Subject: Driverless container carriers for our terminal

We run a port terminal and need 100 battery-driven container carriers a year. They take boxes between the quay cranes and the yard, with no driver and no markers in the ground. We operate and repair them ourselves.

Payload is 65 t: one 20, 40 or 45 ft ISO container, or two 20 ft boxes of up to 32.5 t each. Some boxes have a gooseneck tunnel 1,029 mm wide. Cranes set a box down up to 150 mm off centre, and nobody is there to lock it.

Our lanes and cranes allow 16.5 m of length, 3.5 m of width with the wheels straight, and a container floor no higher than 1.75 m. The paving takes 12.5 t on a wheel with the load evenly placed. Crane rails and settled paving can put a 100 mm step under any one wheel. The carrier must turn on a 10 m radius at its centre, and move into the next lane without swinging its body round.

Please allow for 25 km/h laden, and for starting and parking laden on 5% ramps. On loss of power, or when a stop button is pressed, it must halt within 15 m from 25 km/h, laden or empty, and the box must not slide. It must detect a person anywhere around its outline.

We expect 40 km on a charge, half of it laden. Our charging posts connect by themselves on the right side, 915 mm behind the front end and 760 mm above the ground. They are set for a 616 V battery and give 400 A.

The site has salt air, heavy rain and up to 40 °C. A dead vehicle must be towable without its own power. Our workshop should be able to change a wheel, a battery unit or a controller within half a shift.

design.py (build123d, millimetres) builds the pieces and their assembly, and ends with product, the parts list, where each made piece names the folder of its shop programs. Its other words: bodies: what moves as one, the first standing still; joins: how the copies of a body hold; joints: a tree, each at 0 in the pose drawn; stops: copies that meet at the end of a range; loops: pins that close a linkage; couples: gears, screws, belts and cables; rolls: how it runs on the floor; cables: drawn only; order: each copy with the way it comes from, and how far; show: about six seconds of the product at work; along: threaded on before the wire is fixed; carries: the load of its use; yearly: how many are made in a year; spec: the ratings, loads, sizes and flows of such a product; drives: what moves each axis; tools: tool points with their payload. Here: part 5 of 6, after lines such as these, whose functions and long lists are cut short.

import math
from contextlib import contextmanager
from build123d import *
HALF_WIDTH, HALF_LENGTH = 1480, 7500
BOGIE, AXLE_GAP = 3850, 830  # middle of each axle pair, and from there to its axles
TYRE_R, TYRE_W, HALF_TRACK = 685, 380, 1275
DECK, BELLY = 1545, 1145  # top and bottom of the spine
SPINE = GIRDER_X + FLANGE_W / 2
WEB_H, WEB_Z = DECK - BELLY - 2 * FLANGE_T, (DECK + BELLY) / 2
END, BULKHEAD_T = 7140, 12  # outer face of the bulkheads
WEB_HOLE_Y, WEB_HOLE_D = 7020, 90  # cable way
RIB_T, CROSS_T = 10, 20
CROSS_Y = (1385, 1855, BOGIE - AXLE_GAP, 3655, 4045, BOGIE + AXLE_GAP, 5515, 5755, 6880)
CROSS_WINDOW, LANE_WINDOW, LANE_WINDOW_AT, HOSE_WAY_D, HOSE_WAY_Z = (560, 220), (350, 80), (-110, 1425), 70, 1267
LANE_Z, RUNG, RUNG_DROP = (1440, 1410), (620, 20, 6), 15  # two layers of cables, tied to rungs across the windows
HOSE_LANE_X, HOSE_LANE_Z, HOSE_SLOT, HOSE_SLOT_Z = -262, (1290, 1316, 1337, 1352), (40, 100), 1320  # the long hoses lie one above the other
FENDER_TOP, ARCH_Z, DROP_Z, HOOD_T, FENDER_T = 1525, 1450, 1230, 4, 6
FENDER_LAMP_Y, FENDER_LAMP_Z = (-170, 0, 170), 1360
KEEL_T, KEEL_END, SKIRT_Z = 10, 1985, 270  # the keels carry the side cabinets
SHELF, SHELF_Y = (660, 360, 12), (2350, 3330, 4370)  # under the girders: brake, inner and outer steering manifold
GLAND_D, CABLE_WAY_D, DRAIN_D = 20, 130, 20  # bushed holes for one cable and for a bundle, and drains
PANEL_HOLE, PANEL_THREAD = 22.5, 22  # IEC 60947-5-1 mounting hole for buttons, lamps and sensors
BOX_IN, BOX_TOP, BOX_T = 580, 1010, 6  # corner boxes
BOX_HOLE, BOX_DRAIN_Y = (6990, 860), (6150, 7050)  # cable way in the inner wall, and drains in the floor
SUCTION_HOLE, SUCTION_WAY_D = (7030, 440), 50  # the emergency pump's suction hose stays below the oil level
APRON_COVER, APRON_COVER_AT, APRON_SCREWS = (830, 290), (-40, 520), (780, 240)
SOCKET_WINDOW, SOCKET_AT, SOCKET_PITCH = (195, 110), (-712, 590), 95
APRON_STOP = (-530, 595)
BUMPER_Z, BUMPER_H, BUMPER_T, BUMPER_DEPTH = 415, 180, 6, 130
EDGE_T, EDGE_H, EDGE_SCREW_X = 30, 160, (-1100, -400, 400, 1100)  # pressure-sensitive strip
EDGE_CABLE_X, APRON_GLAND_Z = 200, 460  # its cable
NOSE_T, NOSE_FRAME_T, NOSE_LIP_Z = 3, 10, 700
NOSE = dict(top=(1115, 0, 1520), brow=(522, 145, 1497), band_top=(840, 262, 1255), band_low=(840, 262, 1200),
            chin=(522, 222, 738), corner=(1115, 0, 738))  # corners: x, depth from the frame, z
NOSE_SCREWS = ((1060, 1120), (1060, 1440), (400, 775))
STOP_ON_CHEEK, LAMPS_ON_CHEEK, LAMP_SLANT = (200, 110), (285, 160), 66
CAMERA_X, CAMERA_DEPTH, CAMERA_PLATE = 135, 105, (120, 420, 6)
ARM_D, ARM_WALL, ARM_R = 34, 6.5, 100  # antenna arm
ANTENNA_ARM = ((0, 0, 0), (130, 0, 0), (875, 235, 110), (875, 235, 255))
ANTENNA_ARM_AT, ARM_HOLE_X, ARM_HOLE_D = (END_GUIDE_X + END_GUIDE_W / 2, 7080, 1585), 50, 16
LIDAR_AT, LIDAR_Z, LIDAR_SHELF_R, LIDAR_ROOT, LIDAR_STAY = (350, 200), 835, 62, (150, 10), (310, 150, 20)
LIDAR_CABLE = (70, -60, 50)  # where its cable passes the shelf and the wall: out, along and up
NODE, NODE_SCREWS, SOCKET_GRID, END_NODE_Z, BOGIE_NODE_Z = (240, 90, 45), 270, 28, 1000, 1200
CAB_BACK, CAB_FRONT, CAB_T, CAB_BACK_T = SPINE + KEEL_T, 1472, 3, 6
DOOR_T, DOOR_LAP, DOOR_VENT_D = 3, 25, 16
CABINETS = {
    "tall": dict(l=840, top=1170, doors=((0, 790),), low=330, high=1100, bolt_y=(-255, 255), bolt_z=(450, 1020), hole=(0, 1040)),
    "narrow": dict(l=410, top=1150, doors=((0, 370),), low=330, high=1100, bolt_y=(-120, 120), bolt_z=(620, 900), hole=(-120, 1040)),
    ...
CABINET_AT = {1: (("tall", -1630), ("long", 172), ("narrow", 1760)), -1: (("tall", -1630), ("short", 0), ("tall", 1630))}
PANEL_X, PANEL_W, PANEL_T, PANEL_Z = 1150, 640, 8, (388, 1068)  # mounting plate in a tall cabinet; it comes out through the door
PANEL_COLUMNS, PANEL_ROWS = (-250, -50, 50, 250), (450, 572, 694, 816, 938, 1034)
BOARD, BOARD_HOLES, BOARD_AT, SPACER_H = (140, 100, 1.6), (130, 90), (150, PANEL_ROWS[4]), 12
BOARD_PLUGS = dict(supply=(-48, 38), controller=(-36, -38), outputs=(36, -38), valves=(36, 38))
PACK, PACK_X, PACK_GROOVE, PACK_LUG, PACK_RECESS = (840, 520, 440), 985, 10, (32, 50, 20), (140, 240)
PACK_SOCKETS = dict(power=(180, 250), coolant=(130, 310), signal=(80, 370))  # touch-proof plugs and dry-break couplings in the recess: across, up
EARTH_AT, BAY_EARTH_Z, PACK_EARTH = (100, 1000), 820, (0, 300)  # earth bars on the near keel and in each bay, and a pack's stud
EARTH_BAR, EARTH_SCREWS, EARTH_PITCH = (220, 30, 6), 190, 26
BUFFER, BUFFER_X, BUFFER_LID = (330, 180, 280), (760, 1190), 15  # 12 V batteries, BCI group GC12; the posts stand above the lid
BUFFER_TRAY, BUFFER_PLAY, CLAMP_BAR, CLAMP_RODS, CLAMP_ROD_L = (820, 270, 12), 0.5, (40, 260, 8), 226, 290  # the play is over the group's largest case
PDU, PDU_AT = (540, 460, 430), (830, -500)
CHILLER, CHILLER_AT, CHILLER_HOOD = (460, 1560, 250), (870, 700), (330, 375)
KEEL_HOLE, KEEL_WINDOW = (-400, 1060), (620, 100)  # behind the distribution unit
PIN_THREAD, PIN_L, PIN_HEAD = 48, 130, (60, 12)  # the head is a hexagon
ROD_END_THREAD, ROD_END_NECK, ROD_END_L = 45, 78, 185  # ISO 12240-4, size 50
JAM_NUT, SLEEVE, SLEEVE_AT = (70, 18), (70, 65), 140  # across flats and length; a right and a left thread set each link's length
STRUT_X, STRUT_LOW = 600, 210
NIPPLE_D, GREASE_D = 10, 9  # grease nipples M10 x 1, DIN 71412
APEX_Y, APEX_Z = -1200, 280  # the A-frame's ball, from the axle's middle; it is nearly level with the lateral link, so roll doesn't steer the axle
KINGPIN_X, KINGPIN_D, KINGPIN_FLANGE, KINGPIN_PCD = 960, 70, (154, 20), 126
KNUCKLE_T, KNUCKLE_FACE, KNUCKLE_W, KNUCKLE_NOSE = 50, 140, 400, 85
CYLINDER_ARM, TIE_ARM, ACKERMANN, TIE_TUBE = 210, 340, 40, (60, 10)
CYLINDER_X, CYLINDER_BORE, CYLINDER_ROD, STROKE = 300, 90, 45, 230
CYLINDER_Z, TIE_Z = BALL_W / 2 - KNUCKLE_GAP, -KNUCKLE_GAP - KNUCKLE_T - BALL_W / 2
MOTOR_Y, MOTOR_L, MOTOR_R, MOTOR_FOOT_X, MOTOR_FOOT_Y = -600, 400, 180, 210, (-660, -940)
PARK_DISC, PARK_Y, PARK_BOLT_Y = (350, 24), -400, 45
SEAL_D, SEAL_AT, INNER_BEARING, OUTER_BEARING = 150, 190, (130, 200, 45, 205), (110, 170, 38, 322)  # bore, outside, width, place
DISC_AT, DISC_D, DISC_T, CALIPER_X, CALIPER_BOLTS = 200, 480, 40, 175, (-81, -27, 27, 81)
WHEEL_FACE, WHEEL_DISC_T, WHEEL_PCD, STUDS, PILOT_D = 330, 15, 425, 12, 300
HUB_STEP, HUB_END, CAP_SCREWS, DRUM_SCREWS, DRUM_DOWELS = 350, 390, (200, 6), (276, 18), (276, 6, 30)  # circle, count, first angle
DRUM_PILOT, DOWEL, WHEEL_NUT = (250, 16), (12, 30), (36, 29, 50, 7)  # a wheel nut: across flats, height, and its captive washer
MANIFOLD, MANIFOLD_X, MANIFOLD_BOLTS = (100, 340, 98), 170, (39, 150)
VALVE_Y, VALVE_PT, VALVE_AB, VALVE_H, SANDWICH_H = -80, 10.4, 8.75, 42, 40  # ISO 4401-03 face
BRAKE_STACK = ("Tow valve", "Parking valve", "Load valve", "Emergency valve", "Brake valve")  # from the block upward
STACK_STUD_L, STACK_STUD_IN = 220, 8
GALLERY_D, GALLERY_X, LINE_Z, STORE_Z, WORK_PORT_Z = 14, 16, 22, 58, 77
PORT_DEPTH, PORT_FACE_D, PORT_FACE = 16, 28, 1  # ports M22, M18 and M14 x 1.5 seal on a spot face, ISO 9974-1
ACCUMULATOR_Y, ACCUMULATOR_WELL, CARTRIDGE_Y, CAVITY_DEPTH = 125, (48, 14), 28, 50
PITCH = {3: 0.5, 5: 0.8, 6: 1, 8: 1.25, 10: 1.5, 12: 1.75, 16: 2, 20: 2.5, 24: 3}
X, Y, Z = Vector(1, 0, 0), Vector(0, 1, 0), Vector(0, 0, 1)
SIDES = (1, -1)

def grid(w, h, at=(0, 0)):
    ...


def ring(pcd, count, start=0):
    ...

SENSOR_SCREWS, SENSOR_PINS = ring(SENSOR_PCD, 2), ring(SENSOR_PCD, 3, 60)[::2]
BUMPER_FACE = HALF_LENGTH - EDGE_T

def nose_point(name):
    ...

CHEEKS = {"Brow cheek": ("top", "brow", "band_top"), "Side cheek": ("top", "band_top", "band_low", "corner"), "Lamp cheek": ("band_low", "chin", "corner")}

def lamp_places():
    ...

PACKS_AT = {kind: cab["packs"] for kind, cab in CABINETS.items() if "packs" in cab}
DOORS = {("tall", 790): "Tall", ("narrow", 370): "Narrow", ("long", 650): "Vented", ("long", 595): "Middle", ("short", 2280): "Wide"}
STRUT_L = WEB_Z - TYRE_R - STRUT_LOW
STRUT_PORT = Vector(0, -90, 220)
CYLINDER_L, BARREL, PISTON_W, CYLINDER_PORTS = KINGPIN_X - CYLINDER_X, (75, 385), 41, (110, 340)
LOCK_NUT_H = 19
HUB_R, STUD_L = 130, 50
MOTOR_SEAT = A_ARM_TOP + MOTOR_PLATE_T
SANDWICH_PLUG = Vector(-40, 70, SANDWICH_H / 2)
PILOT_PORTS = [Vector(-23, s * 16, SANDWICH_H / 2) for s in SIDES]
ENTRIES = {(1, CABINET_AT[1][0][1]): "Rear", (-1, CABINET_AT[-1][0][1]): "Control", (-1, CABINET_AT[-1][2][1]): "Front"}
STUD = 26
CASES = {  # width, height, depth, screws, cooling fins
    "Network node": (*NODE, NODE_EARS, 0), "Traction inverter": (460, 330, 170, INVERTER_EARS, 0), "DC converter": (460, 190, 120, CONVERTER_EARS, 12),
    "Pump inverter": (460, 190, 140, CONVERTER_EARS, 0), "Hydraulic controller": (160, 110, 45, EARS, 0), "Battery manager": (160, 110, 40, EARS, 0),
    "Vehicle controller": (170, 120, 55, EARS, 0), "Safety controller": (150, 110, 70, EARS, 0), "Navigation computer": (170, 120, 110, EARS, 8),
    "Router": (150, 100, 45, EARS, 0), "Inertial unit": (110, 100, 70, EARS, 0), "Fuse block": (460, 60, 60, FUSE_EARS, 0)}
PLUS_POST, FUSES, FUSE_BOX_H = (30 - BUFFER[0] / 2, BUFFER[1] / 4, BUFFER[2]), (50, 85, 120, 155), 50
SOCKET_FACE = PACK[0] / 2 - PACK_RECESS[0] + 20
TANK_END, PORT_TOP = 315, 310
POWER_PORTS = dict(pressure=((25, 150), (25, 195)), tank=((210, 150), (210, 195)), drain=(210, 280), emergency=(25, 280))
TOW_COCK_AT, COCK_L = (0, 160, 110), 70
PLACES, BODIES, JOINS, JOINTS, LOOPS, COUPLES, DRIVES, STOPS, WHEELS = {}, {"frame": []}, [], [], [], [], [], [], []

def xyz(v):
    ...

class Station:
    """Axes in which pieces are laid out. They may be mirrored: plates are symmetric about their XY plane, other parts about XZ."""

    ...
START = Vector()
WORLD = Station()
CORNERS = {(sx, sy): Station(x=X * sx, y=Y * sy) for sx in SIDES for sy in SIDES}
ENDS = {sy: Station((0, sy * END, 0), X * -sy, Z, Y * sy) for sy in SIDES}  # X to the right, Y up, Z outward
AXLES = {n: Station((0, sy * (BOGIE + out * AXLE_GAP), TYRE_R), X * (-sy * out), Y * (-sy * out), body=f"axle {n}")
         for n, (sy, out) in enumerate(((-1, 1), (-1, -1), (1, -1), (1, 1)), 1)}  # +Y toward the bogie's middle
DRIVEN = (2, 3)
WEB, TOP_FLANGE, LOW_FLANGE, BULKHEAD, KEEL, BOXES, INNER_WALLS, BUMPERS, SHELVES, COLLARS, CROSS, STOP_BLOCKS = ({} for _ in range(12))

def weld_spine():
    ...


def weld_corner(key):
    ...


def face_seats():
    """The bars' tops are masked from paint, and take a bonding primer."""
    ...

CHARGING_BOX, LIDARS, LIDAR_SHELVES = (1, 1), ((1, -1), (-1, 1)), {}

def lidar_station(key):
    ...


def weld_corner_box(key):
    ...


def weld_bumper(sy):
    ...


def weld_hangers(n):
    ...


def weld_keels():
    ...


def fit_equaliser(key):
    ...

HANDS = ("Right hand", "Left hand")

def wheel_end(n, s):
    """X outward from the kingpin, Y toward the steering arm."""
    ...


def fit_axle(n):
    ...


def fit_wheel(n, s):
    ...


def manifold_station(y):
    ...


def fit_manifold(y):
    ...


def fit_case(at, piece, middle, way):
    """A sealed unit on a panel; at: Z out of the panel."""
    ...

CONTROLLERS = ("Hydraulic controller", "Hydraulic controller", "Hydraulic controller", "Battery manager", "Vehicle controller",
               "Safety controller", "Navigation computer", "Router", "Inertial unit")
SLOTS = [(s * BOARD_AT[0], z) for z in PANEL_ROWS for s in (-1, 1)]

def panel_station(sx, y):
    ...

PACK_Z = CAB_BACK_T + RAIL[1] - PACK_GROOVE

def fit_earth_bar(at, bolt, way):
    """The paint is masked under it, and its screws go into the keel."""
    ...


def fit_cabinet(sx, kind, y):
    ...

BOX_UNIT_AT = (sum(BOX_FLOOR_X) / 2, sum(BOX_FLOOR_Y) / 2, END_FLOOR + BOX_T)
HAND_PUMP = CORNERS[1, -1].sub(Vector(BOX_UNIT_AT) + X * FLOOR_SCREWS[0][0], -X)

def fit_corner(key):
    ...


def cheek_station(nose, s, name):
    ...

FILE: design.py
def nose_top(nose):
    """X outward over the nose's top, Z out of it."""
    run = (nose_point("brow") - nose_point("top"))
    run = Vector(0, run.Y, run.Z).normalized()
    return nose.sub((0, NOSE["top"][2], 0), run, run.cross(X).cross(run), run.cross(X)).sub((CAMERA_DEPTH, 0, NOSE_T))


def fit_end(sy):
    end = ENDS[sy]
    nose = end.sub((0, 0, NOSE_FRAME_T))
    fit_case(end.sub((0, 0, -BULKHEAD_T), -X, Y, -Z), "Network node", (0, END_NODE_Z), Z * 100)  # behind the bulkhead, in reach with the nose on
    end.part("Edge ring", (0, WEB_Z, 0), Z, Z * 50, press=BULKHEAD[sy])
    with end.group(f"nose {sy}", Z * 500):
        frame = end.plate("Nose frame", (0, 0, NOSE_FRAME_T / 2), X, Y, START)
        floor = nose.plate("Nose floor", (0, NOSE["chin"][2] + NOSE_T / 2, 0), X, Z, Z * 300, weld=frame)
        shell = nose.part("Nose shell", (0, 0, 0), Z, Z * 300, weld=[frame, floor])
        for s in SIDES:
            cheek = shell
            for name in CHEEKS:
                seams = {shell, cheek, frame} if name == "Side cheek" else {shell, cheek}
                cheek = cheek_station(nose, s, name).plate(name, (0, 0, NOSE_T / 2), X, Y, Z * 200, weld=sorted(seams))
        nose_top(nose).plate("Camera plate", (0, 0, CAMERA_PLATE[2] / 2), X, Y, Z * 50)
        for s in SIDES:
            cheek_station(nose, s, "Side cheek").device("Stop button", (*STOP_ON_CHEEK, NOSE_T), Z, NOSE_T, out=[nose.way(X * (-s * 200)), nose.way(Z * -300)])
            nose_top(nose).sensor("Camera", (0, s * CAMERA_X, CAMERA_PLATE[2]), Z, NOSE_T + CAMERA_PLATE[2], [Z * -200, X * -500])
            for piece, place in zip(("Clear strip lamp", "Red strip lamp", "Red strip lamp"), lamp_places()):
                cheek_station(nose, s, "Lamp cheek").part(piece, place.position + Z * NOSE_T, Z, Z * 60, u=place.x_axis.direction,
                                                          press=f"Lamp cheek-{len(PLACES['Lamp cheek']) - (s > 0)}")  # it snaps in on a rubber grommet
        band = (nose_point("band_top") + nose_point("band_low")) / 2
        nose.part("Light bar", (0, band.Y, band.Z + NOSE_T), Z, Z * 50, glue=shell)
    for x, z in NOSE_SCREWS:
        for s in SIDES:
            end.part("Bolt M10x25", (s * x, z, -BULKHEAD_T), -Z, Z * -40)
    end.device("Stop button", (*APRON_STOP, 0), Z, BULKHEAD_T)
    opening = Z * 600 if (sy, sy) == CHARGING_BOX else end.way(X * -550)
    for s in SIDES:
        end.device("Service socket", (SOCKET_AT[0] + s * SOCKET_PITCH / 2, SOCKET_AT[1], -BULKHEAD_T), Z, BOX_T, out=[end.way(Z * -450), end.way(X * -150), opening])
    cover = end.plate("Apron cover", (*APRON_COVER_AT, DOOR_T / 2), X, Y, [Z * 60, Y * -400])
    end.part("Grommet", (EDGE_CABLE_X, APRON_GLAND_Z, DOOR_T), Z, Z * 20, press=cover)
    end.screws("Bolt M8x12", [(x, y, DOOR_T) for x, y in grid(*APRON_SCREWS, APRON_COVER_AT)], Z)
    bar = end.sub((0, BUMPER_Z, BUMPER_FACE - END))
    bar.part("Grommet", (EDGE_CABLE_X, 0, -BUMPER_T), -Z, Z * -20, press=BUMPERS[sy])
    bar.plate("Safety edge", (0, 0, 0), X, Z, Z * 200)
    bar.screws("Flange bolt M8x20", [(x, 0, -BUMPER_T) for x in EDGE_SCREW_X], -Z, [Z * (-BUMPER_DEPTH - 40), Y * -400])


def bogie_node(sy):
    return Station((0, sy * (CROSS_Y[3] + CROSS_T / 2), 0), X * -sy, Z, Y * sy)


def lay_out():
    weld_spine()
    weld_keels()
    for n in AXLES:
        weld_hangers(n)
    for key in CORNERS:
        weld_corner(key)
    for sy in SIDES:
        ENDS[sy].plate("Socket plate", (*SOCKET_AT, -BULKHEAD_T - BOX_T / 2), X, Y, Z * -100, weld=BULKHEAD[sy])
    for key in CORNERS:
        weld_corner_box(key)
    for sy in SIDES:
        weld_bumper(sy)
    face_seats()
    for key in CORNERS:
        fit_equaliser(key)
    for n in AXLES:
        fit_axle(n)
    for y in SHELVES:
        fit_manifold(y)
    for sy in SIDES:
        fit_case(bogie_node(sy), "Network node", (0, BOGIE_NODE_Z), [Z * 60, Y * 500])
        fit_end(sy)
    for key in CORNERS:
        fit_corner(key)
    fit_earth_bar(WORLD.sub((SPINE, *EARTH_AT), -Y, Z, -X), "Bolt M10x16", [Z * 50, X * -500, Y * -900])
    for sx, cabinets in CABINET_AT.items():
        for kind, y in cabinets:
            fit_cabinet(sx, kind, y)
    for n in AXLES:
        for s in SIDES:
            fit_wheel(n, s)


lay_out()


# A route is a list of corners: body, place, and a bend radius if it isn't the least. A corner on no body is a free loop, which gives the slack.
# Plugs, lugs, hose ends and ties aren't drawn, and hoses that leave one port branch there at a tee
CABLES, TAKEN = [], {}
BODY_OF = {name: body for body, names in BODIES.items() for name in names}
HIGH_VOLTAGE, LOW_VOLTAGE, SIGNAL, TRUNK = (22, "orange rubber"), (14, "black rubber"), (7, "black rubber"), (12, "black rubber")
AUXILIARY, COAX, COOLANT, OIL_LINE, OIL_HOSE = (16, "orange rubber"), (6, "black rubber"), (22, "black rubber"), (24, "black rubber"), (14, "black rubber")
EARTH, FEED, JUMPER, SUCTION_HOSE, PILOT_HOSE = (10, "#7fae1e plastic"), (9, "black rubber"), (5, "black rubber"), (34, "black rubber"), (10, "black rubber")
BUNDLE, FINE_BUNDLE = (sorted(((pitch * (k + row % 2 / 2), rise * row) for row in range(-3, 4) for k in range(-3, 4)), key=lambda p: math.hypot(*p))
                       for pitch, rise in ((26, 22.5), (18, 15.5)))  # side by side in a hole
LANES = [(x, z) for z in LANE_Z for x in (-235, -210, -185, -100, -75, -50, -25, 0, 25)]  # through the cross plates
UNDER, OVER = BELLY - 50, 1380  # runs below the spine, and within it above the valves
# The loops down to an axle hold the length for full lock with the axle dropped: their bend, a caliper's bow across and along, a cylinder's along and up
LOOP_R, CALIPER_LOOP, CYLINDER_LOOP = 100, (700, 230), (610, 200)
DRIVE_CABINETS, CONTROL_CABINET = {2: (1, CABINET_AT[1][0][1]), 3: (-1, CABINET_AT[-1][2][1])}, (-1, CABINET_AT[-1][0][1])


def take(*place):
    """Counts the cables that use a place."""
    TAKEN[place] = TAKEN.get(place, -1) + 1
    return TAKEN[place]


def corners(at, *points, radius=None):
    return [(at.body, at.point(p), radius) for p in points]


def fixed(*points):
    return corners(WORLD, *points)


def slack(at, point):
    return [(None, at.point(point), None)]


def on(name, *points):
    piece, _, number = name.rpartition("-")
    return [(BODY_OF[name], (PLACES[piece][int(number) - 1] * Pos(p)).position, None) for p in points]


def near(piece, at, reach=1500):
    """The copies of a piece round a place."""
    return [f"{piece}-{k + 1}" for k, place in enumerate(PLACES[piece]) if (place.position - Vector(at)).length < reach]


def stud(name, lead=45):
    return on(name, (0, 0, -STUD), (0, 0, -STUD - lead))


def tip(route):
    return route[-1][1]


def cable(kind, first, *others):
    """Both ends' routes start at their terminals; between them may lie a middle part."""
    (d, finish), route = kind, [*first, *[corner for middle in others[:-1] for corner in middle], *others[-1][::-1]]
    ways = [(b[1] - a[1]).normalized() for a, b in zip(route, route[1:])]
    through = [(*route[0][:2], ways[0])]
    for (body, point, radius), before, after in zip(route[1:], ways, ways[1:]):
        back = (radius or 3.2 * d + 4) * math.tan(math.radians(before.get_angle(after)) / 2)
        if body and back > 0.5:
            through += [(body, point - before * back, before), (body, point + after * back, after)]
    through.append((*route[-1][:2], ways[-1]))
    CABLES.append({"d": d, "finish": finish, "through": [[body, xyz(point), xyz(way)] for body, point, way in through]})


def cables_through(centre):
    """Diameter and place of each cable that crosses a cabinet's back wall through the hole at centre."""
    for one in CABLES:
        points = [Vector(point) - centre for _, point, _ in one["through"]]
        yield from ((one["d"], (a.Y, a.Z)) for a, b in zip(points, points[1:]) if a.X * b.X < 0 and math.hypot(a.Y, a.Z) < CABLE_WAY_D / 2)


def between_keels(kind, a, b):
    """From one side cabinet to another."""
    p, q, x = tip(a), tip(b), 28 * (take("keels") % 15 - 7)
    across = p.X * q.X < 0 and abs(p.Y - q.Y) < 400
    cable(kind, a, fixed((math.copysign(200, p.X) if across else x, p.Y, p.Z), (math.copysign(200, q.X) if across else x, q.Y, q.Z)), b)


def along_spine(kind, a, b, y=None):
    """From a side cabinet up into the spine, and along it to y."""
    p, y = tip(a), y or tip(b).Y
    x, z = LANES[take("spine", y > 0)]
    cable(kind, a, fixed((x, p.Y, p.Z), (x, p.Y, z), (x, y, z)), b)


def keel_hole(sx, y, x):
    kind = next(kind for kind, middle in CABINET_AT[sx] if middle == y)
    (along, z), (dy, dz) = CABINETS[kind]["hole"], (FINE_BUNDLE if (sx, y) == CONTROL_CABINET else BUNDLE)[take("keel", sx, y)]
    return fixed((sx * x, y + along + dy, z + dz))


def from_panel(cabinet, across, z, depth, out=0):
    """From a unit on a mounting plate, round the plate's edge, to the hole in the back wall."""
    at, edge = panel_station(*cabinet), math.copysign(PANEL_W / 2 + 40, across)
    start = [(across, z, depth), *([(across, z, depth + out)] if out else [])]
    return corners(at, *start, (edge, z, depth + out), (edge, z, -160)) + keel_hole(*cabinet, 780)


def from_inverter(n, side, row):
    w, h, depth = CASES["Traction inverter"][:3]
    return from_panel(DRIVE_CABINETS[n], side * w / 2, PANEL_ROWS[1] + h / 2 - 40 - 45 * row, depth / 2)


def from_converter(n, side, row):
    return from_panel(DRIVE_CABINETS[n], side * CASES["DC converter"][0] / 2, PANEL_ROWS[4] - 30 - 45 * row, 60)


def across_panel(n, across):
    """Both ends of a link from a traction inverter to the unit above it."""
    top, bottom = PANEL_ROWS[1] + CASES["Traction inverter"][1] / 2 - 1, (PANEL_ROWS[3] + PANEL_ROWS[4] - CASES["DC converter"][1]) / 2 + 1
    return [corners(panel_station(*DRIVE_CABINETS[n]), (across, z, 60)) for z in (top, bottom)]


def controller_plug(k, dz):
    across, z = SLOTS[k]
    return across + math.copysign(CASES[CONTROLLERS[k]][0] / 2, across), z + dz, 26


def from_controller(name):
    return from_panel(CONTROL_CABINET, *controller_plug(CONTROLLERS.index(name), 14 * take(name) - 20))


def from_fuses(side):
    width, _, depth = CASES["Fuse block"][:3]
    k = take("fuses", side)
    return from_panel(CONTROL_CABINET, side * width / 2, PANEL_ROWS[5] + 18 * (k % 3 - 1), depth - 15 - 18 * (k // 3))


def from_board(plug):
    k = take(plug)
    return from_panel(CONTROL_CABINET, BOARD_AT[0] + BOARD_PLUGS[plug][0] + 8 * k - 8, BOARD_AT[1] + BOARD_PLUGS[plug][1], SPACER_H + BOARD[2], 70 + 9 * take("board"))


def from_distribution():
    row, k = divmod(take("distribution"), 15)
    return fixed((PDU_AT[0] - PDU[0] / 2, PDU_AT[1] - 170 + 28 * k, KEEL_HOLE[1] - 15 + 30 * row))


def from_chiller_end():
    k = take("chiller")
    x, y, z = CHILLER_AT[0] - 170 + 30 * k, CHILLER_AT[1] - CHILLER[1] / 2, KEEL_HOLE[1] - 25
    return fixed((x, y, z), (x, y - 45 - 15 * k, z))


def from_earth_bar(k, *leads):
    name = f"Earth bar-{k}"
    x = EARTH_PITCH * (take(name) - 2.5)
    return on(name, *[(x, 0, EARTH_BAR[2] + out) for out in (0, *leads)])


def from_chiller(k):
    """It leaves the chiller's recess in a loop."""
    x, y, floor = CHILLER_AT[0] + 60 + 55 * k, CHILLER_AT[1] - CHILLER[1] / 2, CABINETS["long"]["top"] + 100
    return fixed((x, y + 90, floor), (x, y + 90, floor + 215), (x, y - 70 - 30 * k, floor + 215), (x, y - 70 - 30 * k, KEEL_HOLE[1]))


def from_buffer(k):
    """Minus from the first battery's post; plus from a fuse on the second's."""
    post = tip(on("Fuse box-1", (FUSES[take("fuse")], 0, FUSE_BOX_H)) if k else on("Buffer battery-1", (PLUS_POST[0], -PLUS_POST[1], PLUS_POST[2])))
    return fixed(post, post + Z * 200) + keel_hole(1, CABINET_AT[1][2][1], post.X)


def chain_packs(kind, socket, x, level):
    """Joins the eight packs in series, just behind the doors. Gives the two ends of the chain, which run back over the packs at level, and along at x."""
    (across, up), ends = PACK_SOCKETS[socket], []
    for sx in SIDES:
        (bay, y), out = CABINET_AT[sx][1], X * (sx * 90)
        plugs = [Vector(sx * (PACK_X + SOCKET_FACE), y + along + s * across, SKIRT_Z + PACK_Z + up) for along in PACKS_AT[bay] for s in (-1, 1)]
        for a, b in zip(plugs[1:-1:2], plugs[2::2]):
            cable(kind, fixed(a, a + out), fixed(b, b + out))
        ends.append([fixed(p, p + out, (p.X + out.X, p.Y, level), (sx * x, p.Y, level)) + keel_hole(sx, y, x) for p in (plugs[0], plugs[-1])])
    between_keels(kind, ends[0][0], ends[1][0])
    return ends[0][1], ends[1][1]


def box_hole(key):
    dy, dz = BUNDLE[take("box", key)]
    return corners(CORNERS[key], *[(x, BOX_HOLE[0] + dy, BOX_HOLE[1] + dz) for x in (BOX_IN + 100, 120)])


def from_box(name, x, y, z):
    """From the top of a unit in a corner box to the middle of the vehicle."""
    start = on(name, (x, y, z))
    p = tip(start)
    return start + fixed((p.X, p.Y, BOX_HOLE[1])) + box_hole((round(p.X / abs(p.X)), round(p.Y / abs(p.Y))))


def from_tow_cock(port, lead):
    """port: from the hand pump's outlet, in the pump's axes."""
    start = Vector(TOW_COCK_AT) + Vector(port)
    x, y, _ = start + lead
    return corners(HAND_PUMP, start, start + lead, (x, y, BOX_HOLE[1] - BOX_UNIT_AT[2])) + box_hole((1, -1))


def from_motor(n, x, z):
    """From its back, past the apex post."""
    return on(f"Motor stator-{DRIVEN.index(n) + 1}", (x, -MOTOR_L, z), (x, -MOTOR_L - 140, z))


def from_terminal_box(n, k):
    y, z = 80 + 50 * k - MOTOR_L, MOTOR_R + 35
    return on(f"Motor stator-{DRIVEN.index(n) + 1}", (-90, y, z), (-200 - 28 * k, y, z))


def to_motor(kind, n, a, b):
    p, q = tip(a), tip(b)
    turn = Vector(math.copysign(330, p.X), p.Y, p.Z)
    cable(kind, a, fixed(turn), slack(WORLD, (turn.X, (p.Y + q.Y) / 2, q.Z - 120)), b[:1] + [(None, *b[1][1:])])


def node_plug(name, lead):
    k = take(name)
    x, y = SOCKET_GRID * (k % 8 - 3.5), SOCKET_GRID * (k // 8 - 1)
    return on(name, *[(x, y, NODE[2] + out) for out in (0, lead + 3 * k)])


def bulkhead_hole(sy, *depths):
    dx, dy = BUNDLE[take("bulkhead", sy)]
    return corners(ENDS[sy], *[(dx, WEB_Z + dy, depth) for depth in depths])


def wire_traction():
    for end in chain_packs(HIGH_VOLTAGE, "power", 620, 850):
        between_keels(HIGH_VOLTAGE, end, from_distribution())
    for end in chain_packs(SIGNAL, "signal", 760, 900):
        between_keels(SIGNAL, end, from_controller("Battery manager"))
    for k, end in enumerate(chain_packs(COOLANT, "coolant", 690, 875)):
        between_keels(COOLANT, end, from_chiller(k))
    side = Vector(tip(from_chiller(2)).X, PDU_AT[1] + PDU[1] / 2, tip(from_chiller(2)[:2]).Z)
    cable((AUXILIARY[0], "black rubber"), from_chiller(2)[:2], fixed(side))
    for n in DRIVEN:
        for k in range(2):
            between_keels(HIGH_VOLTAGE, from_distribution(), from_inverter(n, 1, k))
        for k in range(3):
            to_motor(HIGH_VOLTAGE, n, from_inverter(n, -1, k), from_terminal_box(n, k))
        to_motor(SIGNAL, n, from_inverter(n, 1, 2), from_motor(n, -115, 105))
        to_motor(COOLANT, n, from_inverter(n, -1, 4), from_motor(n, -130, 60))
        between_keels(SIGNAL, from_controller("Vehicle controller"), from_inverter(n, 1, 3))
        between_keels(SIGNAL, from_board("outputs"), from_inverter(n, 1, 4))
        between_keels(AUXILIARY if n == 2 else HIGH_VOLTAGE, from_distribution(), from_converter(n, 1, 0))
    cable(COOLANT, *[from_motor(n, 130, 60)[:1] + slack(AXLES[n], (130, APEX_Y, 60))
                     + corners(AXLES[n].sub(body="frame"), (130, APEX_Y - 300, 190), (130, APEX_Y - 700, 60)) for n in DRIVEN])
    along_spine(COOLANT, from_inverter(2, -1, 5), from_box("Radiator-1", -140, -40, 140))
    cable(COOLANT, *across_panel(3, 0))
    along_spine(COOLANT, from_converter(3, -1, 1), on("Radiator-1", (150, 250, 390), (-50, 250, 390)) + box_hole((-1, 1)))
    along_spine(HIGH_VOLTAGE, from_converter(3, -1, 0), from_box("Power unit-1", 122, -100, 275))
    between_keels(SIGNAL, from_board("outputs"), from_distribution())
    for s in SIDES:
        along_spine(HIGH_VOLTAGE, from_distribution(), from_box("Charge controller-1", -60, 150 + 30 * s, 260))
        inlet = on("Charge inlet-1", (16 * s, 0, -25), (16 * s, 0, -200))
        cable(HIGH_VOLTAGE, inlet, fixed((tip(inlet).X, tip(inlet).Y, BOX_UNIT_AT[2] + 260)))
    along_spine(SIGNAL, from_controller("Battery manager"), from_box("Charge controller-1", -60, 60, 260))
    sensor = near("Side sensor", PLACES["Charge inlet"][0].position, 400)[0]
    lead, top = stud(sensor, 40), BOX_UNIT_AT[2] + 260
    x, y, _ = tip(lead)
    cable(SIGNAL, lead + fixed((x, y, top + 60)), fixed((x - 70, y - 100, top), (x - 70, y - 100, top + 60)))

def wire_controls():
    for k in range(2):
        between_keels(LOW_VOLTAGE, from_buffer(k), from_converter(2, -1, k))
        between_keels(LOW_VOLTAGE, from_buffer(k), from_fuses(-1))
        along_spine(LOW_VOLTAGE, from_buffer(k), from_box("Emergency pump-1", 0, -180 + 40 * k, 185))
        along_spine(LOW_VOLTAGE, from_buffer(k), from_box("Radiator-1", -140, 40 + 40 * k, 140))
    posts = [on(f"Buffer battery-{k}", *[(30 - BUFFER[0] / 2, s * BUFFER[1] / 4, BUFFER[2] + up) for up in (0, 80)]) for k, s in ((1, 1), (2, -1))]
    cable(LOW_VOLTAGE, *posts)
    at = panel_station(*CONTROL_CABINET)
    bus = lambda k, dz: corners(at, controller_plug(k, dz), (math.copysign(PANEL_W / 2 - 10, SLOTS[k][0]), *controller_plug(k, dz)[1:]))
    for k in range(len(CONTROLLERS) - 2):  # the bus, from row to row
        cable(SIGNAL, bus(k, 33), bus(k + 2, -33))
    cable(SIGNAL, *[corners(at, (s * (BOARD_AT[0] - CASES[CONTROLLERS[0]][0] / 2), PANEL_ROWS[0], 26)) for s in SIDES])
    fuses = PANEL_ROWS[5] - CASES["Fuse block"][1] / 2 + 1
    for k, (name, (across, z)) in enumerate(zip(CONTROLLERS, SLOTS)):  # 24 V, from a fuse each
        x, side = (math.copysign(size, across) for size in (4 + 8 * (k // 2), abs(across) - CASES[name][0] / 2))
        cable(SIGNAL, corners(at, (x, fuses, 26), (x, z + 25, 26)), corners(at, (side, z + 25, 26)))
    for plug, name, z in (("supply", "Fuse block", PANEL_ROWS[5]), ("controller", "Safety controller", SLOTS[CONTROLLERS.index("Safety controller")][1])):
        x, y = BOARD_AT[0] + BOARD_PLUGS[plug][0], BOARD_AT[1] + BOARD_PLUGS[plug][1]
        cable(SIGNAL, corners(at, (x, y, SPACER_H + BOARD[2]), (x, y, 110)), corners(at, (x, z, CASES[name][2]), (x, z, 110)))
    along_spine(SIGNAL, from_controller("Hydraulic controller"), from_box("Power unit-1", 118, 170, PORT_TOP + 110))
    along_spine(SIGNAL, from_controller("Hydraulic controller"), from_box("Emergency pump-1", 0, -60, 185))
    for unit_end in (from_distribution, from_chiller_end):  # 24 V from a fuse each, and the battery manager's bus
        between_keels(SIGNAL, from_fuses(-1), unit_end())
        between_keels(SIGNAL, from_controller("Battery manager"), unit_end())
    along_spine(SIGNAL, from_fuses(-1), from_box("Charge controller-1", -60, -40, 260))
    for n in DRIVEN:
        between_keels(SIGNAL, from_fuses(1), from_inverter(n, 1, 6))
        for across in (60, 100):  # on to the converter or pump inverter: the bus, and 24 V
            cable(SIGNAL, *across_panel(n, across))


def wire_earth():
    """Bonds every high-voltage case, both battery bays and the charger's earth to the frame."""
    for end in (from_distribution(), from_buffer(0), from_chiller_end()):
        between_keels(EARTH, end, from_earth_bar(1))
    for k, sx in enumerate(SIDES, 2):
        (bay, y), (across, up) = CABINET_AT[sx][1], PACK_EARTH
        for along in PACKS_AT[bay]:  # a lead to each pack, so that lifting one out breaks no other's bond
            p, x = Vector(sx * (PACK_X + SOCKET_FACE), y + along + across, SKIRT_Z + PACK_Z + up), sx * (PACK_X + SOCKET_FACE + 60)
            cable(EARTH, fixed(p, (x, p.Y, p.Z), (x, p.Y, BAY_EARTH_Z), (sx * 700, p.Y, BAY_EARTH_Z)), from_earth_bar(k, 90))
        between_keels(EARTH, from_earth_bar(k, 50) + keel_hole(sx, y, CAB_BACK + CAB_BACK_T + EARTH_BAR[2] + 50), from_earth_bar(1))
    along_spine(EARTH, from_distribution(), from_box("Charge controller-1", -60, 10, 260))
    for kind, up in ((EARTH, 22), (SIGNAL, -22)):  # the inlet's earth and pilot
        inlet = on("Charge inlet-1", (0, up, -25), (0, up, -200 - 2 * up))
        cable(kind, inlet, fixed((tip(inlet).X, tip(inlet).Y, BOX_UNIT_AT[2] + 260)))
    for n in DRIVEN:
        between_keels(EARTH, from_distribution(), from_inverter(n, 1, 5))
        to_motor(EARTH, n, from_inverter(n, -1, 3), from_motor(n, -150, 15))
        cable(EARTH, *across_panel(n, -60))


def wire_end(sy):
    end, node = ENDS[sy], near("Network node", ENDS[sy].point((0, END_NODE_Z, 0)))[0]
    around = lambda piece: near(piece, end.point((0, END_NODE_Z, 0)))
    behind, lane_end = lambda route: cable(SIGNAL, route, node_plug(node, 60)), sy * (CROSS_Y[-1] - 150)
    for kind, source in ((TRUNK, from_controller("Navigation computer")), (FEED, from_fuses(1)), (FEED, from_controller("Safety controller"))):
        plug = node_plug(node, 60)
        along_spine(kind, source, plug + fixed((tip(plug).X, tip(plug).Y, WEB_Z)), lane_end)
    *nose_stops, apron_stop = around("Stop button")
    leads = [stud(name, 30) for name in nose_stops + around("Camera")] + [on(around("Light bar")[0], (0, 0, 0), (0, 0, -70))]
    leads += [on(name, (0, 0, -24), (0, 0, -60)) for name in around("Clear strip lamp") + around("Red strip lamp")]
    for lead in leads:  # fed through the bulkhead as the nose is hung, and plugged in from behind
        behind(lead + bulkhead_hole(sy, 110, -130))
    behind(stud(apron_stop, 90) + corners(end, (-150, APRON_STOP[1] + 100, -120)))
    face = BUMPER_FACE - END
    behind(corners(end, *[(EDGE_CABLE_X, z, depth) for z, depth in ((BUMPER_Z, face), (BUMPER_Z, face - 80), (APRON_GLAND_Z, 80), (APRON_GLAND_Z, -50))]))
    for name in around("Service socket"):
        behind(stud(name, 110) + box_hole((sy, sy)))
    if sy < 0:
        behind(from_tow_cock((50, COCK_L / 2, 0), X * 50))
    for sx in SIDES:
        at, (out, along, up) = CORNERS[sx, sy], LIDAR_CABLE
        if (sx, sy) in LIDARS:
            behind(corners(lidar_station((sx, sy)), (*LIDAR_AT, BOX_T - STUD), (*LIDAR_AT, -50), (out, along, -50), (out, along, up), (-100, along, up)) + box_hole((sx, sy)))
        arm, x, drop = at.sub(ANTENNA_ARM_AT), ANTENNA_ARM_AT[0] + ARM_HOLE_X, WEB_Z - ANTENNA_ARM_AT[2]
        lead = (corners(arm, Vector(ANTENNA_ARM[-1]) - Z * 20) + corners(arm, *ANTENNA_ARM[2:0:-1], radius=ARM_R) + corners(arm, (ARM_HOLE_X, 0, 0), (ARM_HOLE_X, 0, drop + 80))
                + corners(at, (x - 70, WEB_HOLE_Y, WEB_Z), (200, WEB_HOLE_Y, WEB_Z)))
        along_spine(COAX, from_controller("Inertial unit" if sx == sy else "Router"), lead, lane_end)


def to_knuckle(n, s, y, z):
    """From the caliper up round the kingpin, and by a free loop to the underside of the spine."""
    knuckle, frame = wheel_end(n, s)[0], AXLES[n].sub(x=X * s, body="frame")
    level, (across, along) = UNDER - TYRE_R, CALIPER_LOOP
    return (corners(knuckle, (KNUCKLE_FACE, y, z), (-40, y, z)) + slack(frame, (KINGPIN_X - 40, y, level)) + corners(frame, (across, y - along, level), radius=LOOP_R)
            + corners(frame, (STRUT_X - 100, y, level), (SPINE - 300, y, level)))


def from_stack(sy, valve, port, lead):
    """From a port or a plug in the side of a brake block's sandwich valve."""
    start = port + Vector(0, VALVE_Y, MANIFOLD[2] + BRAKE_STACK.index(valve) * SANDWICH_H)
    return corners(manifold_station(sy * SHELF_Y[0]), start, start - X * lead)


def wire_bogie(sy):
    node = near("Network node", bogie_node(sy).point((0, BOGIE_NODE_Z, 0)))[0]

    def run(route, level, kind=SIGNAL):
        plug = node_plug(node, 80)
        cable(kind, route, fixed((0.6 * tip(plug).X - 40, tip(route).Y, level), (0.6 * tip(plug).X - 40, tip(plug).Y, level)), plug)

    for kind, source in ((TRUNK, from_controller("Hydraulic controller")), (FEED, from_fuses(1))):
        along_spine(kind, source, node_plug(node, 80))
    for y in SHELF_Y:
        at, top = manifold_station(sy * y), MANIFOLD[2]
        over, gauge = OVER - at.origin.Z, Vector(PORT_FACE - MANIFOLD[0] / 2, CARTRIDGE_Y, STORE_Z)
        run(corners(at, gauge - X * 68, gauge - X * 100, gauge - X * 100 + Z * 70), OVER)
        if y != SHELF_Y[0]:
            run(corners(at, (0, VALVE_Y, top + VALVE_H + 20), (0, VALVE_Y, over)), OVER)
            continue
        plug = top + BRAKE_STACK.index("Brake valve") * SANDWICH_H + VALVE_H + 10
        run(corners(at, (-9, VALVE_Y, plug), (-45, VALVE_Y, plug), (-95, VALVE_Y, over)), OVER)
        solenoid = lambda valve, dy, dz, lead: from_stack(sy, valve, SANDWICH_PLUG + Vector(0, dy, dz), lead)
        along_spine(SIGNAL, from_board("valves"), solenoid("Emergency valve", -7, 0, 40))  # and on to the parking valve, whose return the node switches
        cable(JUMPER, solenoid("Emergency valve", 7, 5, 30), solenoid("Parking valve", 7, -5, 30))
        run(solenoid("Parking valve", -7, 0, 80), OVER)
    run(stud(near("Container sensor", (0, sy * SHELF_Y[0], BELLY))[0], 44), BELLY - STUD - 44)
    for n, axle in AXLES.items():
        if axle.origin.Y * sy > 0:
            frame = axle.sub(body="frame")
            run(stud(f"Angle sensor-{n}")[:1] + slack(axle, (KINGPIN_X, 0, UNDER - TYRE_R)) + slack(axle, (KINGPIN_X - 150, 160, UNDER - TYRE_R))
                + corners(frame, (STRUT_X - 100, 130, UNDER - TYRE_R), (SPINE - 300, 130, UNDER - TYRE_R)), UNDER)
            for s in SIDES:
                run(to_knuckle(n, s, -225, 0), UNDER)
    for sx in SIDES:
        for y in FENDER_LAMP_Y:
            x, roof = HALF_WIDTH - STUD, FENDER_TOP - HOOD_T - 5
            plug = node_plug(node, 80)
            cable(SIGNAL, corners(CORNERS[sx, sy], *[(at, BOGIE + y, z) for at, z in ((x, FENDER_LAMP_Z), (x - 50, FENDER_LAMP_Z), (x - 50, roof), (760, roof), (760, UNDER), (300, UNDER))]),
                  fixed((tip(plug).X, tip(plug).Y, UNDER)), plug)


def work_port(y, s):
    """From a manifold's work port to below its shelf: the inner one through the window, the outer one round the shelf's end."""
    at, port = manifold_station(y), Vector(s * (MANIFOLD[0] / 2 - PORT_FACE), VALVE_Y + s * VALVE_AB, WORK_PORT_Z)
    if s < 0:
        return corners(at, port, (-MANIFOLD_X, port.Y, port.Z), (-MANIFOLD_X, port.Y, UNDER - at.origin.Z))
    return corners(at, port, port + X * 85, (port.X + 85, -200, port.Z), (40, -240, 0), (40, -240, UNDER - 20 - at.origin.Z))


def line_port(y, x, s, level=BELLY - 7):
    """From the end of a gallery, down under the cross plates or up to another level."""
    return corners(manifold_station(y), *[(x, s * (MANIFOLD[1] / 2 + out), up) for out, up in ((-PORT_FACE, LINE_Z), (35, LINE_Z), (115, level - BELLY))])


def along_lane(kind, a, b, k):
    """From a rear box along the left girder, through the cross plates."""
    cable(kind, a, fixed(*[(HOSE_LANE_X, tip(end).Y, HOSE_LANE_Z[k]) for end in (a, b)]), b)


def lay_supply():
    """Each bogie has its own pressure and return hoses of 16 bore, and the brakes have a drain that no steering oil shares."""
    brake, inner, outer = SHELF_Y
    power = lambda place: from_box("Power unit-1", *place, PORT_TOP)
    for k, (x, ports) in enumerate(((-GALLERY_X, POWER_PORTS["pressure"]), (GALLERY_X, POWER_PORTS["tank"]))):
        rear, front, turn = line_port(-outer, x, -1), line_port(outer, x, 1), outer + 650 + 60 * k
        supply, (across, _, low) = power(ports[0]), tip(rear)
        cable(OIL_LINE, supply, fixed((across, tip(supply).Y, HOSE_WAY_Z), (across, -turn - 300, HOSE_WAY_Z), (across, -turn, low)), rear)
        along_lane(OIL_LINE, power(ports[1]), front + fixed((across, turn, low)), k)
        for sy in SIDES:
            for a, b in ((outer, inner), (inner, brake))[:2 - k]:
                cable(OIL_LINE, line_port(sy * a, x, -sy), line_port(sy * b, x, sy))
    cable(OIL_HOSE, *[line_port(sy * brake, GALLERY_X, -sy, HOSE_WAY_Z) for sy in SIDES])
    along_lane(OIL_HOSE, power(POWER_PORTS["drain"]), line_port(-brake, GALLERY_X, -1, BELLY + LINE_Z), 2)
    cable(OIL_HOSE, from_box("Emergency pump-1", 0, 175, 160), power(POWER_PORTS["emergency"]))
    along, up = SUCTION_HOLE[0] - BOX_UNIT_AT[1], SUCTION_HOLE[1] - BOX_UNIT_AT[2]  # 25 bore, level from the tank's foot to the pump
    cable(SUCTION_HOSE, on("Power unit-1", (-115, TANK_END, up), (-115, along, up)), on("Emergency pump-1", (0, 200, up), (0, along, up)))
    outlet = Vector(TOW_COCK_AT) + Vector(0, COCK_L / 2, 22)
    for k, port in enumerate((Vector(28, 145, 190), outlet)):  # the hand pump's suction, and its way into the pressure line
        cable(OIL_HOSE, corners(HAND_PUMP, port, (port.X, port.Y, 280 + 30 * k)), on("Emergency pump-1", *[(60 * k - 30, 110, z) for z in (160, 280 + 30 * k)]))
    tow = lambda sy, k: from_stack(sy, "Tow valve", PILOT_PORTS[k], 70)
    along_lane(PILOT_HOSE, from_tow_cock((0, COCK_L, 0), Y * 70), tow(-1, 0), 3)  # the release line
    along_lane(PILOT_HOSE, tow(-1, 1), tow(1, 0), 3)


def lay_hoses():
    for n, axle in AXLES.items():
        sy = round(axle.origin.Y / abs(axle.origin.Y))
        for s in SIDES:
            barrel = near("Cylinder barrel", axle.point((s * CYLINDER_X, CYLINDER_ARM, CYLINDER_Z)), 10)[0]
            for k, x in zip(SIDES, CYLINDER_PORTS):  # crossed: one cylinder's piston side shares a line with the other's rod side
                cable(OIL_HOSE, work_port(sy * SHELF_Y[1 if n in DRIVEN else 2], s * k), corners(axle.sub(body="frame"), (s * (CYLINDER_X + x) / 2, *CYLINDER_LOOP), radius=LOOP_R),
                      on(barrel, (x, 0, 65)) + slack(axle, (s * (CYLINDER_X + x), CYLINDER_ARM, 150)))
            brake, caliper = work_port(sy * SHELF_Y[0], -1), to_knuckle(n, s, -245, 60)
            cable(OIL_HOSE, brake, fixed((0, tip(caliper).Y, UNDER)), caliper)
        if n in DRIVEN:
            pack = on(f"Parking caliper-{DRIVEN.index(n) + 1}", (185, 0, 60))
            cable(OIL_HOSE, work_port(sy * SHELF_Y[0], 1), slack(WORLD, (0, sy * SHELF_Y[0], UNDER - 60)), pack + slack(WORLD, tip(pack) + Z * 280))
            for s, port in zip(SIDES, PILOT_PORTS):  # an equaliser gives both its struts one load, so two struts tell the bogie's
                strut, pilot = near("Strut", axle.point((s * STRUT_X, 0, STRUT_LOW)), 10)[0], from_stack(sy, "Load valve", port, 70)
                y, z, low = tip(pilot).Y + 30 * s, tip(pilot).Z, UNDER + 15
                cable(PILOT_HOSE, on(strut, STRUT_PORT) + slack(axle, (s * STRUT_X, -260, 380)) + corners(axle.sub(body="frame"), (s * 420, -330, low - TYRE_R), (s * 150, -400, low - TYRE_R)),
                      fixed((-35, y, low), (-35, y, z)), pilot)


wire_traction()
wire_controls()
wire_earth()
for end_side in SIDES:
    wire_end(end_side)
    wire_bogie(end_side)
lay_supply()
lay_hoses()


# ================================================================ Materials, finishes and what is bought
ORANGE, RED, CHASSIS, YELLOW = "#f4690f paint", "#d6132a paint", "#2b2b2e paint", "#e8c81a paint"
S355, S235, CRMO = "structural steel S355", "mild steel S235", "alloy steel 42CrMo4"
MADE = {
    (S355, ORANGE): ["Girder web", "Girder flange", "Cross plate", "Root cross plate", "Seat", "Tunnel seat", "Seat bracket", "Root plate", "Pad rib", "Trunnion pad", "Equaliser stop", "Outrigger web",
                     "Inner outrigger sole", "Outer outrigger sole", "Outrigger top", "Inner outrigger cap", "Outer outrigger cap", "Near keel", "Far keel", "Keel tie",
                     "Valve shelf", "Bulkhead", "Jack cheek", "Jack foot", "Bumper flange", "Bumper arm", "Hanger bar", "A frame arm", "Apex plate",
                     "Box hanger", "End tray", "Short tray", "Long tray", "Wall tray"],
    (S235, ORANGE): ["Fender hood", "Fender side", "Grab handle", "Apron cover", "Box outer wall", "Box inner wall", "Box floor", "Box roof", "Plain cover", "Vented cover",
                     "Hatch roof", "Hatch", "Battery tray", "Battery clamp",
                     "Inlet cover", "Jack cover", "Bumper face", "Cable rung", "Bay gusset", "Roof bearer", "Brow cheek", "Side cheek", "Lamp cheek", "Nose shell", "Nose frame",
                     "Nose floor", "Mounting plate", "Panel post", "Pack rail", "Door hook", "Drip rail", "Accumulator collar", "Bay cabinet end", "Tall cabinet end", "Narrow cabinet end",
                     *[f"{kind.capitalize()} cabinet {part}" for kind in CABINETS for part in ("back", "front")],
                     *[f"{name} {part}" for name in DOORS.values() for part in ("door", "door rib")]],
    (S235, RED): ["Guide cheek", "Side guide back", "End guide back"],
    ("wear steel 450 HB", RED): ["Side guide face", "End guide face"],
    (S355, CHASSIS): ["Hanger plate", "Apex post", "Apex cap", "Strut clevis", "Link clevis", "Frame clevis", "Anchor clevis", "Trunnion cap", "Equaliser plate", "Equaliser spacer",
                      "Equaliser hub", "Right hand sleeve", "Left hand sleeve", "Apex eye", "Retainer", "Link tube", "Outer tie tube", "Inner tie tube", "Saddle", "Motor plate",
                      "Idle beam", "Banjo web", "Banjo chord", "Carrier ring", "Idle beam cap", "Drive beam cap", "Anchor spacer", "Axle lug", "Upper knuckle lug",
                      "Outer steering arm", "Inner steering arm", "Knuckle plate", "Knuckle cheek"],
    (S235, CHASSIS): ["Socket plate", "Sensor bracket", "Lidar bracket", "Lidar stay"],
    (S235, "grey paint"): ["Left antenna arm", "Right antenna arm", "Camera plate"],
    (CRMO, "blackened steel"): ["Trunnion", "Spindle", "Kingpin", "Link pin"],
    ("phosphor bronze", "bronze"): ["Equaliser bush", "Kingpin bush"],
    ("aluminium 6061-T6", "aluminium"): ["Manifold"],
    ("foam", "black foam"): [f"{name} gasket" for name in (*DOORS.values(), "Hatch")],  # closed-cell EPDM
    ("rubber", "black rubber"): ["Seat facing", "Tunnel seat facing"],  # wear-resistant SBR, about 65 Shore A
    ("FR4", "green"): ["Stop board"],
}


def thread(male, d, start, way, length, pitch=None):
    return {"male": male, "d": d, "pitch": pitch or PITCH[d], "from": xyz(Vector(start)), "to": xyz(Vector(start) + way * length)}


def unit(name, kg, finish, material="steel", threads=()):
    return {"bought": name, "grams": round(kg * 1000, 1), "finish": finish, "material": material, **({"threads": list(threads)} if threads else {})}


def panel_unit(name, kg, finish, material="plastic"):
    return unit(name, kg, finish, material, [thread(True, PANEL_THREAD, (0, 0, 0), -Z, STUD, 1.5)])


def tapped(d, points, depth):
    return [thread(False, d, (x, y, 0), Z, depth) for x, y in points]


def aimed_unit(name, kg, finish, material):
    return unit(f"{name}, on two M6 screws and two pins", kg, finish, material, tapped(6, SENSOR_SCREWS, 13))


SPHERICAL = "maintenance-free spherical plain bearing GE50 UK-2RS, PTFE lined, with two spacer rings, 50 x 75 x 50"
CYLINDER = "hydraulic steering cylinder 90/45 x 230, 210 bar"
WHEEL = "wheel 14.00-24 port tyre, 10 bar, on a 10.00-24 rim, 12 holes on 425"
HUB = "wheel hub with 12 studs M24x1.5 on 425 and ventilated brake disc 480 x 40"
REDUCER = "planetary hub reducer 6:1, 20 kN m, with the O-ring of its pilot"
SHAFT = "constant-velocity drive shaft for planetary hub, 3.5 kN m, 40 degrees"
DIFFERENTIAL = "bevel differential gearbox 3.7:1, 8 kN m, flange mounted"
MOTOR = "permanent-magnet traction motor 600 V 130 kW 750 N m (1,500 peak), liquid cooled, with resolver and thermal protector"
GREY, ALLOY, PLASTIC = "dark grey paint", "aluminium", "black plastic"
# Screws are class 10.9 and wheel nuts class 10, tightened to torque; screws in tapped holes have locking compound.
BOUGHT = {
    "Race": unit(SPHERICAL, 0.3, "steel"), "Ball": unit(SPHERICAL, 0.4, "steel"),
    "Pin nut": unit("self-locking thin nut M48x3", 0.55, "zinc steel", threads=[thread(False, PIN_THREAD, (0, 0, 0), Z, 24, 3)]),
    "Panel nut": unit("panel nut M22x1.5", 0.03, "zinc steel", threads=[thread(False, PANEL_THREAD, (0, 0, 0), Z, 8, 1.5)]),
    "Wheel nut": unit("flanged wheel nut M24x1.5 with captive washer 50", 0.2, "zinc steel", threads=[thread(False, 24, (0, 0, 0), Z, WHEEL_NUT[1], 1.5)]),
    "Dowel": {"bought": f"ISO2338 {DOWEL[0]}x{DOWEL[1]}"}, "Board screw": {"bought": "ISO7045 M3x6"},
    "Stack stud": {"bought": f"ROD M5x{STACK_STUD_L}"}, "Stack nut": {"bought": "ISO4032 M5"},
    "Clamp rod": {"bought": f"ROD M10x{CLAMP_ROD_L}"}, "Clamp nut": {"bought": "ISO4032 M10"},
    **{f"{hand} rod end": unit(f"rod end housing ISO 12240-4 size 50, {hand.lower()} thread M45x3", 2.9, "zinc steel",
                               threads=[thread(True, ROD_END_THREAD, (ROD_END_L, 0, 0), -X, ROD_END_L - ROD_END_NECK, 3)]) for hand in HANDS},
    **{f"{hand} nut": unit(f"thin nut DIN 936 M45x3, {hand.lower()} thread", 0.37, "zinc steel", threads=[thread(False, ROD_END_THREAD, (0, 0, 0), Z, JAM_NUT[1], 3)]) for hand in HANDS},
    "Board spacer": unit("hexagon spacer M3 x 12, male and female", 0.002, "brass", "brass", [thread(True, 3, (0, 0, 0), -Z, 6), thread(False, 3, (0, 0, SPACER_H), -Z, 7)]),
    "Weld nut": unit("hexagon weld nut with flange ISO 21670 M6", 0.006, "steel", threads=[thread(False, 6, (0, 0, 0), Z, 7)]),
    "Grease nipple": unit("grease nipple DIN 71412 C M10x1", 0.015, "zinc steel", threads=[thread(True, NIPPLE_D, (0, 0, 0), -Z, 5.5, 1)]),
    "Shim": unit("shim rings DIN 988 70 x 90, about 1 thick", 0.02, "steel"),
    "Thrust bearing": unit("needle thrust bearing AXK 7095 with washers GS and WS 81114, 70 x 95 x 14.5, 255 kN static", 0.32, "steel"),
    "Kingpin seal": unit("axial lip seal 95 x 106 x 20, NBR", 0.03, "black rubber", "rubber NBR"),
    "Kingpin cap": unit("end cap seal 70 x 8, NBR on steel", 0.04, "black rubber", "rubber NBR"),
    "Needle bearing": unit("needle roller bearing NK60/25, 60 x 72 x 25", 0.19, "steel"),
    "Shaft seal": unit("shaft seal 60 x 72 x 8, NBR", 0.02, "black rubber", "rubber NBR"),
    "Spindle plug": unit("end cap seal 72 x 9, NBR on steel", 0.04, "black rubber", "rubber NBR"),
    "Sensor magnet": unit("target magnet on an M8 stud, for the angle sensor", 0.05, "steel", threads=[thread(True, 8, (0, 0, 0), -Z, 10)]),
    "Fuse box": unit("battery fuse box 32 V with isolator, fuses 250, 150, 60 and 40 A", 0.8, PLASTIC, "plastic"),
    "Earth bar": unit("tinned copper earth bar 30 x 6 with six terminals", 0.35, "steel", "copper"),
    "Web ring": unit("rubber edge grommet for a 90 mm hole", 0.015, "black rubber", "rubber EPDM"),
    "Hose grommet": unit("rubber edge grommet for a 50 mm hole", 0.008, "black rubber", "rubber EPDM"),
    "Collar ring": unit("rubber edge grommet for a 176 mm hole", 0.03, "black rubber", "rubber EPDM"),
    **{f"{name} cable entry": unit(f"split cable entry frame 180 x 150, IP65, with slit inserts for the {name.lower()} cabinet", 0.5, PLASTIC, "plastic") for name in ENTRIES.values()},
    "Strut": unit(f"gas-over-oil strut 150 kN with a burst-proof pilot port, 300 kN on its bump stop, {STRUT_L:g} between eyes", 32, CHASSIS),
    "Cylinder barrel": unit(CYLINDER, 14, CHASSIS), "Cylinder rod": unit(CYLINDER, 9, "chrome"),
    "Tyre": unit(WHEEL, 165, "black rubber", "rubber"), "Rim": unit(WHEEL, 105, "#d4d6da paint"),
    "Wheel hub": unit(HUB, 68, "grey paint", threads=[*[thread(True, 24, (x, y, WHEEL_FACE + STUD_L), -Z, STUD_L, 1.5) for x, y in ring(WHEEL_PCD, STUDS)],
                                                      *[thread(False, 10, (x, y, face), -Z, 25) for screws, face in ((CAP_SCREWS, HUB_END), (DRUM_SCREWS, HUB_STEP)) for x, y in ring(*screws)]]),
    "Brake disc": unit(HUB, 32, "steel"),
    "Inner cup": unit("taper roller bearing 32026, 130 x 200 x 45", 1.5, "steel"), "Inner cone": unit("taper roller bearing 32026, 130 x 200 x 45", 3.5, "steel"),
    "Outer cup": unit("taper roller bearing 32022, 110 x 170 x 38", 1, "steel"), "Outer cone": unit("taper roller bearing 32022, 110 x 170 x 38", 2, "steel"),
    "Hub seal": unit("double-lip shaft seal 150 x 200 x 12, NBR", 0.3, "black rubber", "rubber NBR"),
    "Lock nut": unit("self-locking slotted bearing nut M110x2, 145 x 19", 1, "steel", threads=[thread(False, OUTER_BEARING[0], (0, 0, 0), Z, LOCK_NUT_H, 2)]),
    "Caliper": unit("hydraulic brake caliper 18 kN m, with pads and wheel-speed sensor", 24, GREY, threads=tapped(20, [(CALIPER_X, y) for y in CALIPER_BOLTS], 38)),
    "Hub cap": unit("hub cap 230 with O-ring", 4, YELLOW),
    "Reducer drum": unit(REDUCER, 34, YELLOW), "Ring gear": unit(REDUCER, 14, "steel"), "Sun gear": unit(REDUCER, 1.4, "steel"),
    "Half shaft": unit(SHAFT, 20, "steel"), "Stub shaft": unit(SHAFT, 16, "steel"),
    "Differential housing": unit(DIFFERENTIAL, 65, CHASSIS),
    "Crown wheel": unit(DIFFERENTIAL, 28, "steel"), "Pinion": unit(DIFFERENTIAL, 6, "steel"), "Side gear": unit(DIFFERENTIAL, 4, "steel"),
    "Cardan shaft": unit("splined cardan shaft 2 kN m with parking brake disc 350 x 24", 28, "steel"),
    "Parking caliper": unit("parking brake caliper, spring applied and hydraulically released, 1.5 kN m", 16, GREY,
                            threads=[thread(False, 16, (PARK_DISC[0] / 2 + 30, s * PARK_BOLT_Y, MOTOR_SEAT), Z, 30) for s in SIDES]),
    "Motor stator": unit(MOTOR, 135, ALLOY, ALLOY), "Motor rotor": unit(MOTOR, 65, "steel"),
    "Steering valve": unit("proportional steering valve ISO 4401-03, 24 V 1.5 A", 2.2, GREY),
    "Brake valve": unit("proportional pressure reducing valve ISO 4401-03, 24 V 1.5 A", 1.7, GREY),
    "Emergency valve": unit("sandwich seat valve ISO 4401-03, open from store to service brakes without power, 24 V 8 W", 1.3, GREY),
    "Parking valve": unit("sandwich seat valve ISO 4401-03, draining through a delay orifice without power, 24 V 8 W", 1.3, GREY),
    "Load valve": unit("sandwich pressure reducing valve ISO 4401-03 with two pilots, which holds the brakes to 12 bar over the struts' mean", 1.4, GREY),
    "Tow valve": unit("sandwich pilot valve ISO 4401-03: the release line vents the service brakes and feeds the parking brake", 1.3, GREY),
    "Tow cock": unit("lockable changeover ball valve M18x1.5, 350 bar, venting its idle outlet, with limit switch 24 V", 1.1, "zinc steel", threads=[thread(True, 18, (0, 0, 0), -Z, 12, 1.5)]),
    "Check valve": unit("screw-in check valve M22x1.5, leak free, 350 bar", 0.12, "zinc steel", threads=[thread(True, 22, (0, 0, 0), -Z, 13, 1.5)]),
    "Bleed valve": unit("screw-in relief valve M22x1.5, 210 bar, with hand release", 0.16, "zinc steel", threads=[thread(True, 22, (0, 0, 0), -Z, 13, 1.5)]),
    "Accumulator": unit("diaphragm accumulator 3.5 l, 210 bar, 170 x 306", 11, "black paint", threads=[thread(True, 22, (0, 0, 0), -Z, 14, 1.5)]),
    "Port plug": unit("screw plug M22x1.5 with face seal, ISO 9974-4", 0.06, "zinc steel", threads=[thread(True, 22, (0, 0, 0), -Z, 12, 1.5)]),
    "Grommet": unit("rubber cable grommet for a 20 mm hole", 0.002, "black rubber", "rubber EPDM"),
    "Blind grommet": unit("rubber blanking grommet for a 20 mm hole", 0.003, "black rubber", "rubber EPDM"),
    "Edge ring": unit("rubber edge grommet for a 130 mm hole", 0.02, "black rubber", "rubber EPDM"),
    "Reflector": unit("self-adhesive round reflector 120", 0.05, "white plastic", "acrylic"),
    "Pressure sensor": unit("pressure sensor 250 bar, 24 V", 0.1, "steel", threads=[thread(True, 14, (0, 0, 0), -Z, 10, 1.5)]),
    "Angle sensor": aimed_unit("contactless absolute angle sensor, two channels, 24 V", 0.25, "black paint", ALLOY),
    "Container sensor": panel_unit("laser distance sensor 24 V", 0.25, PLASTIC),
    "Stop button": panel_unit("emergency stop button with guard, two break contacts, 24 V 3 A", 0.15, "yellow plastic"),
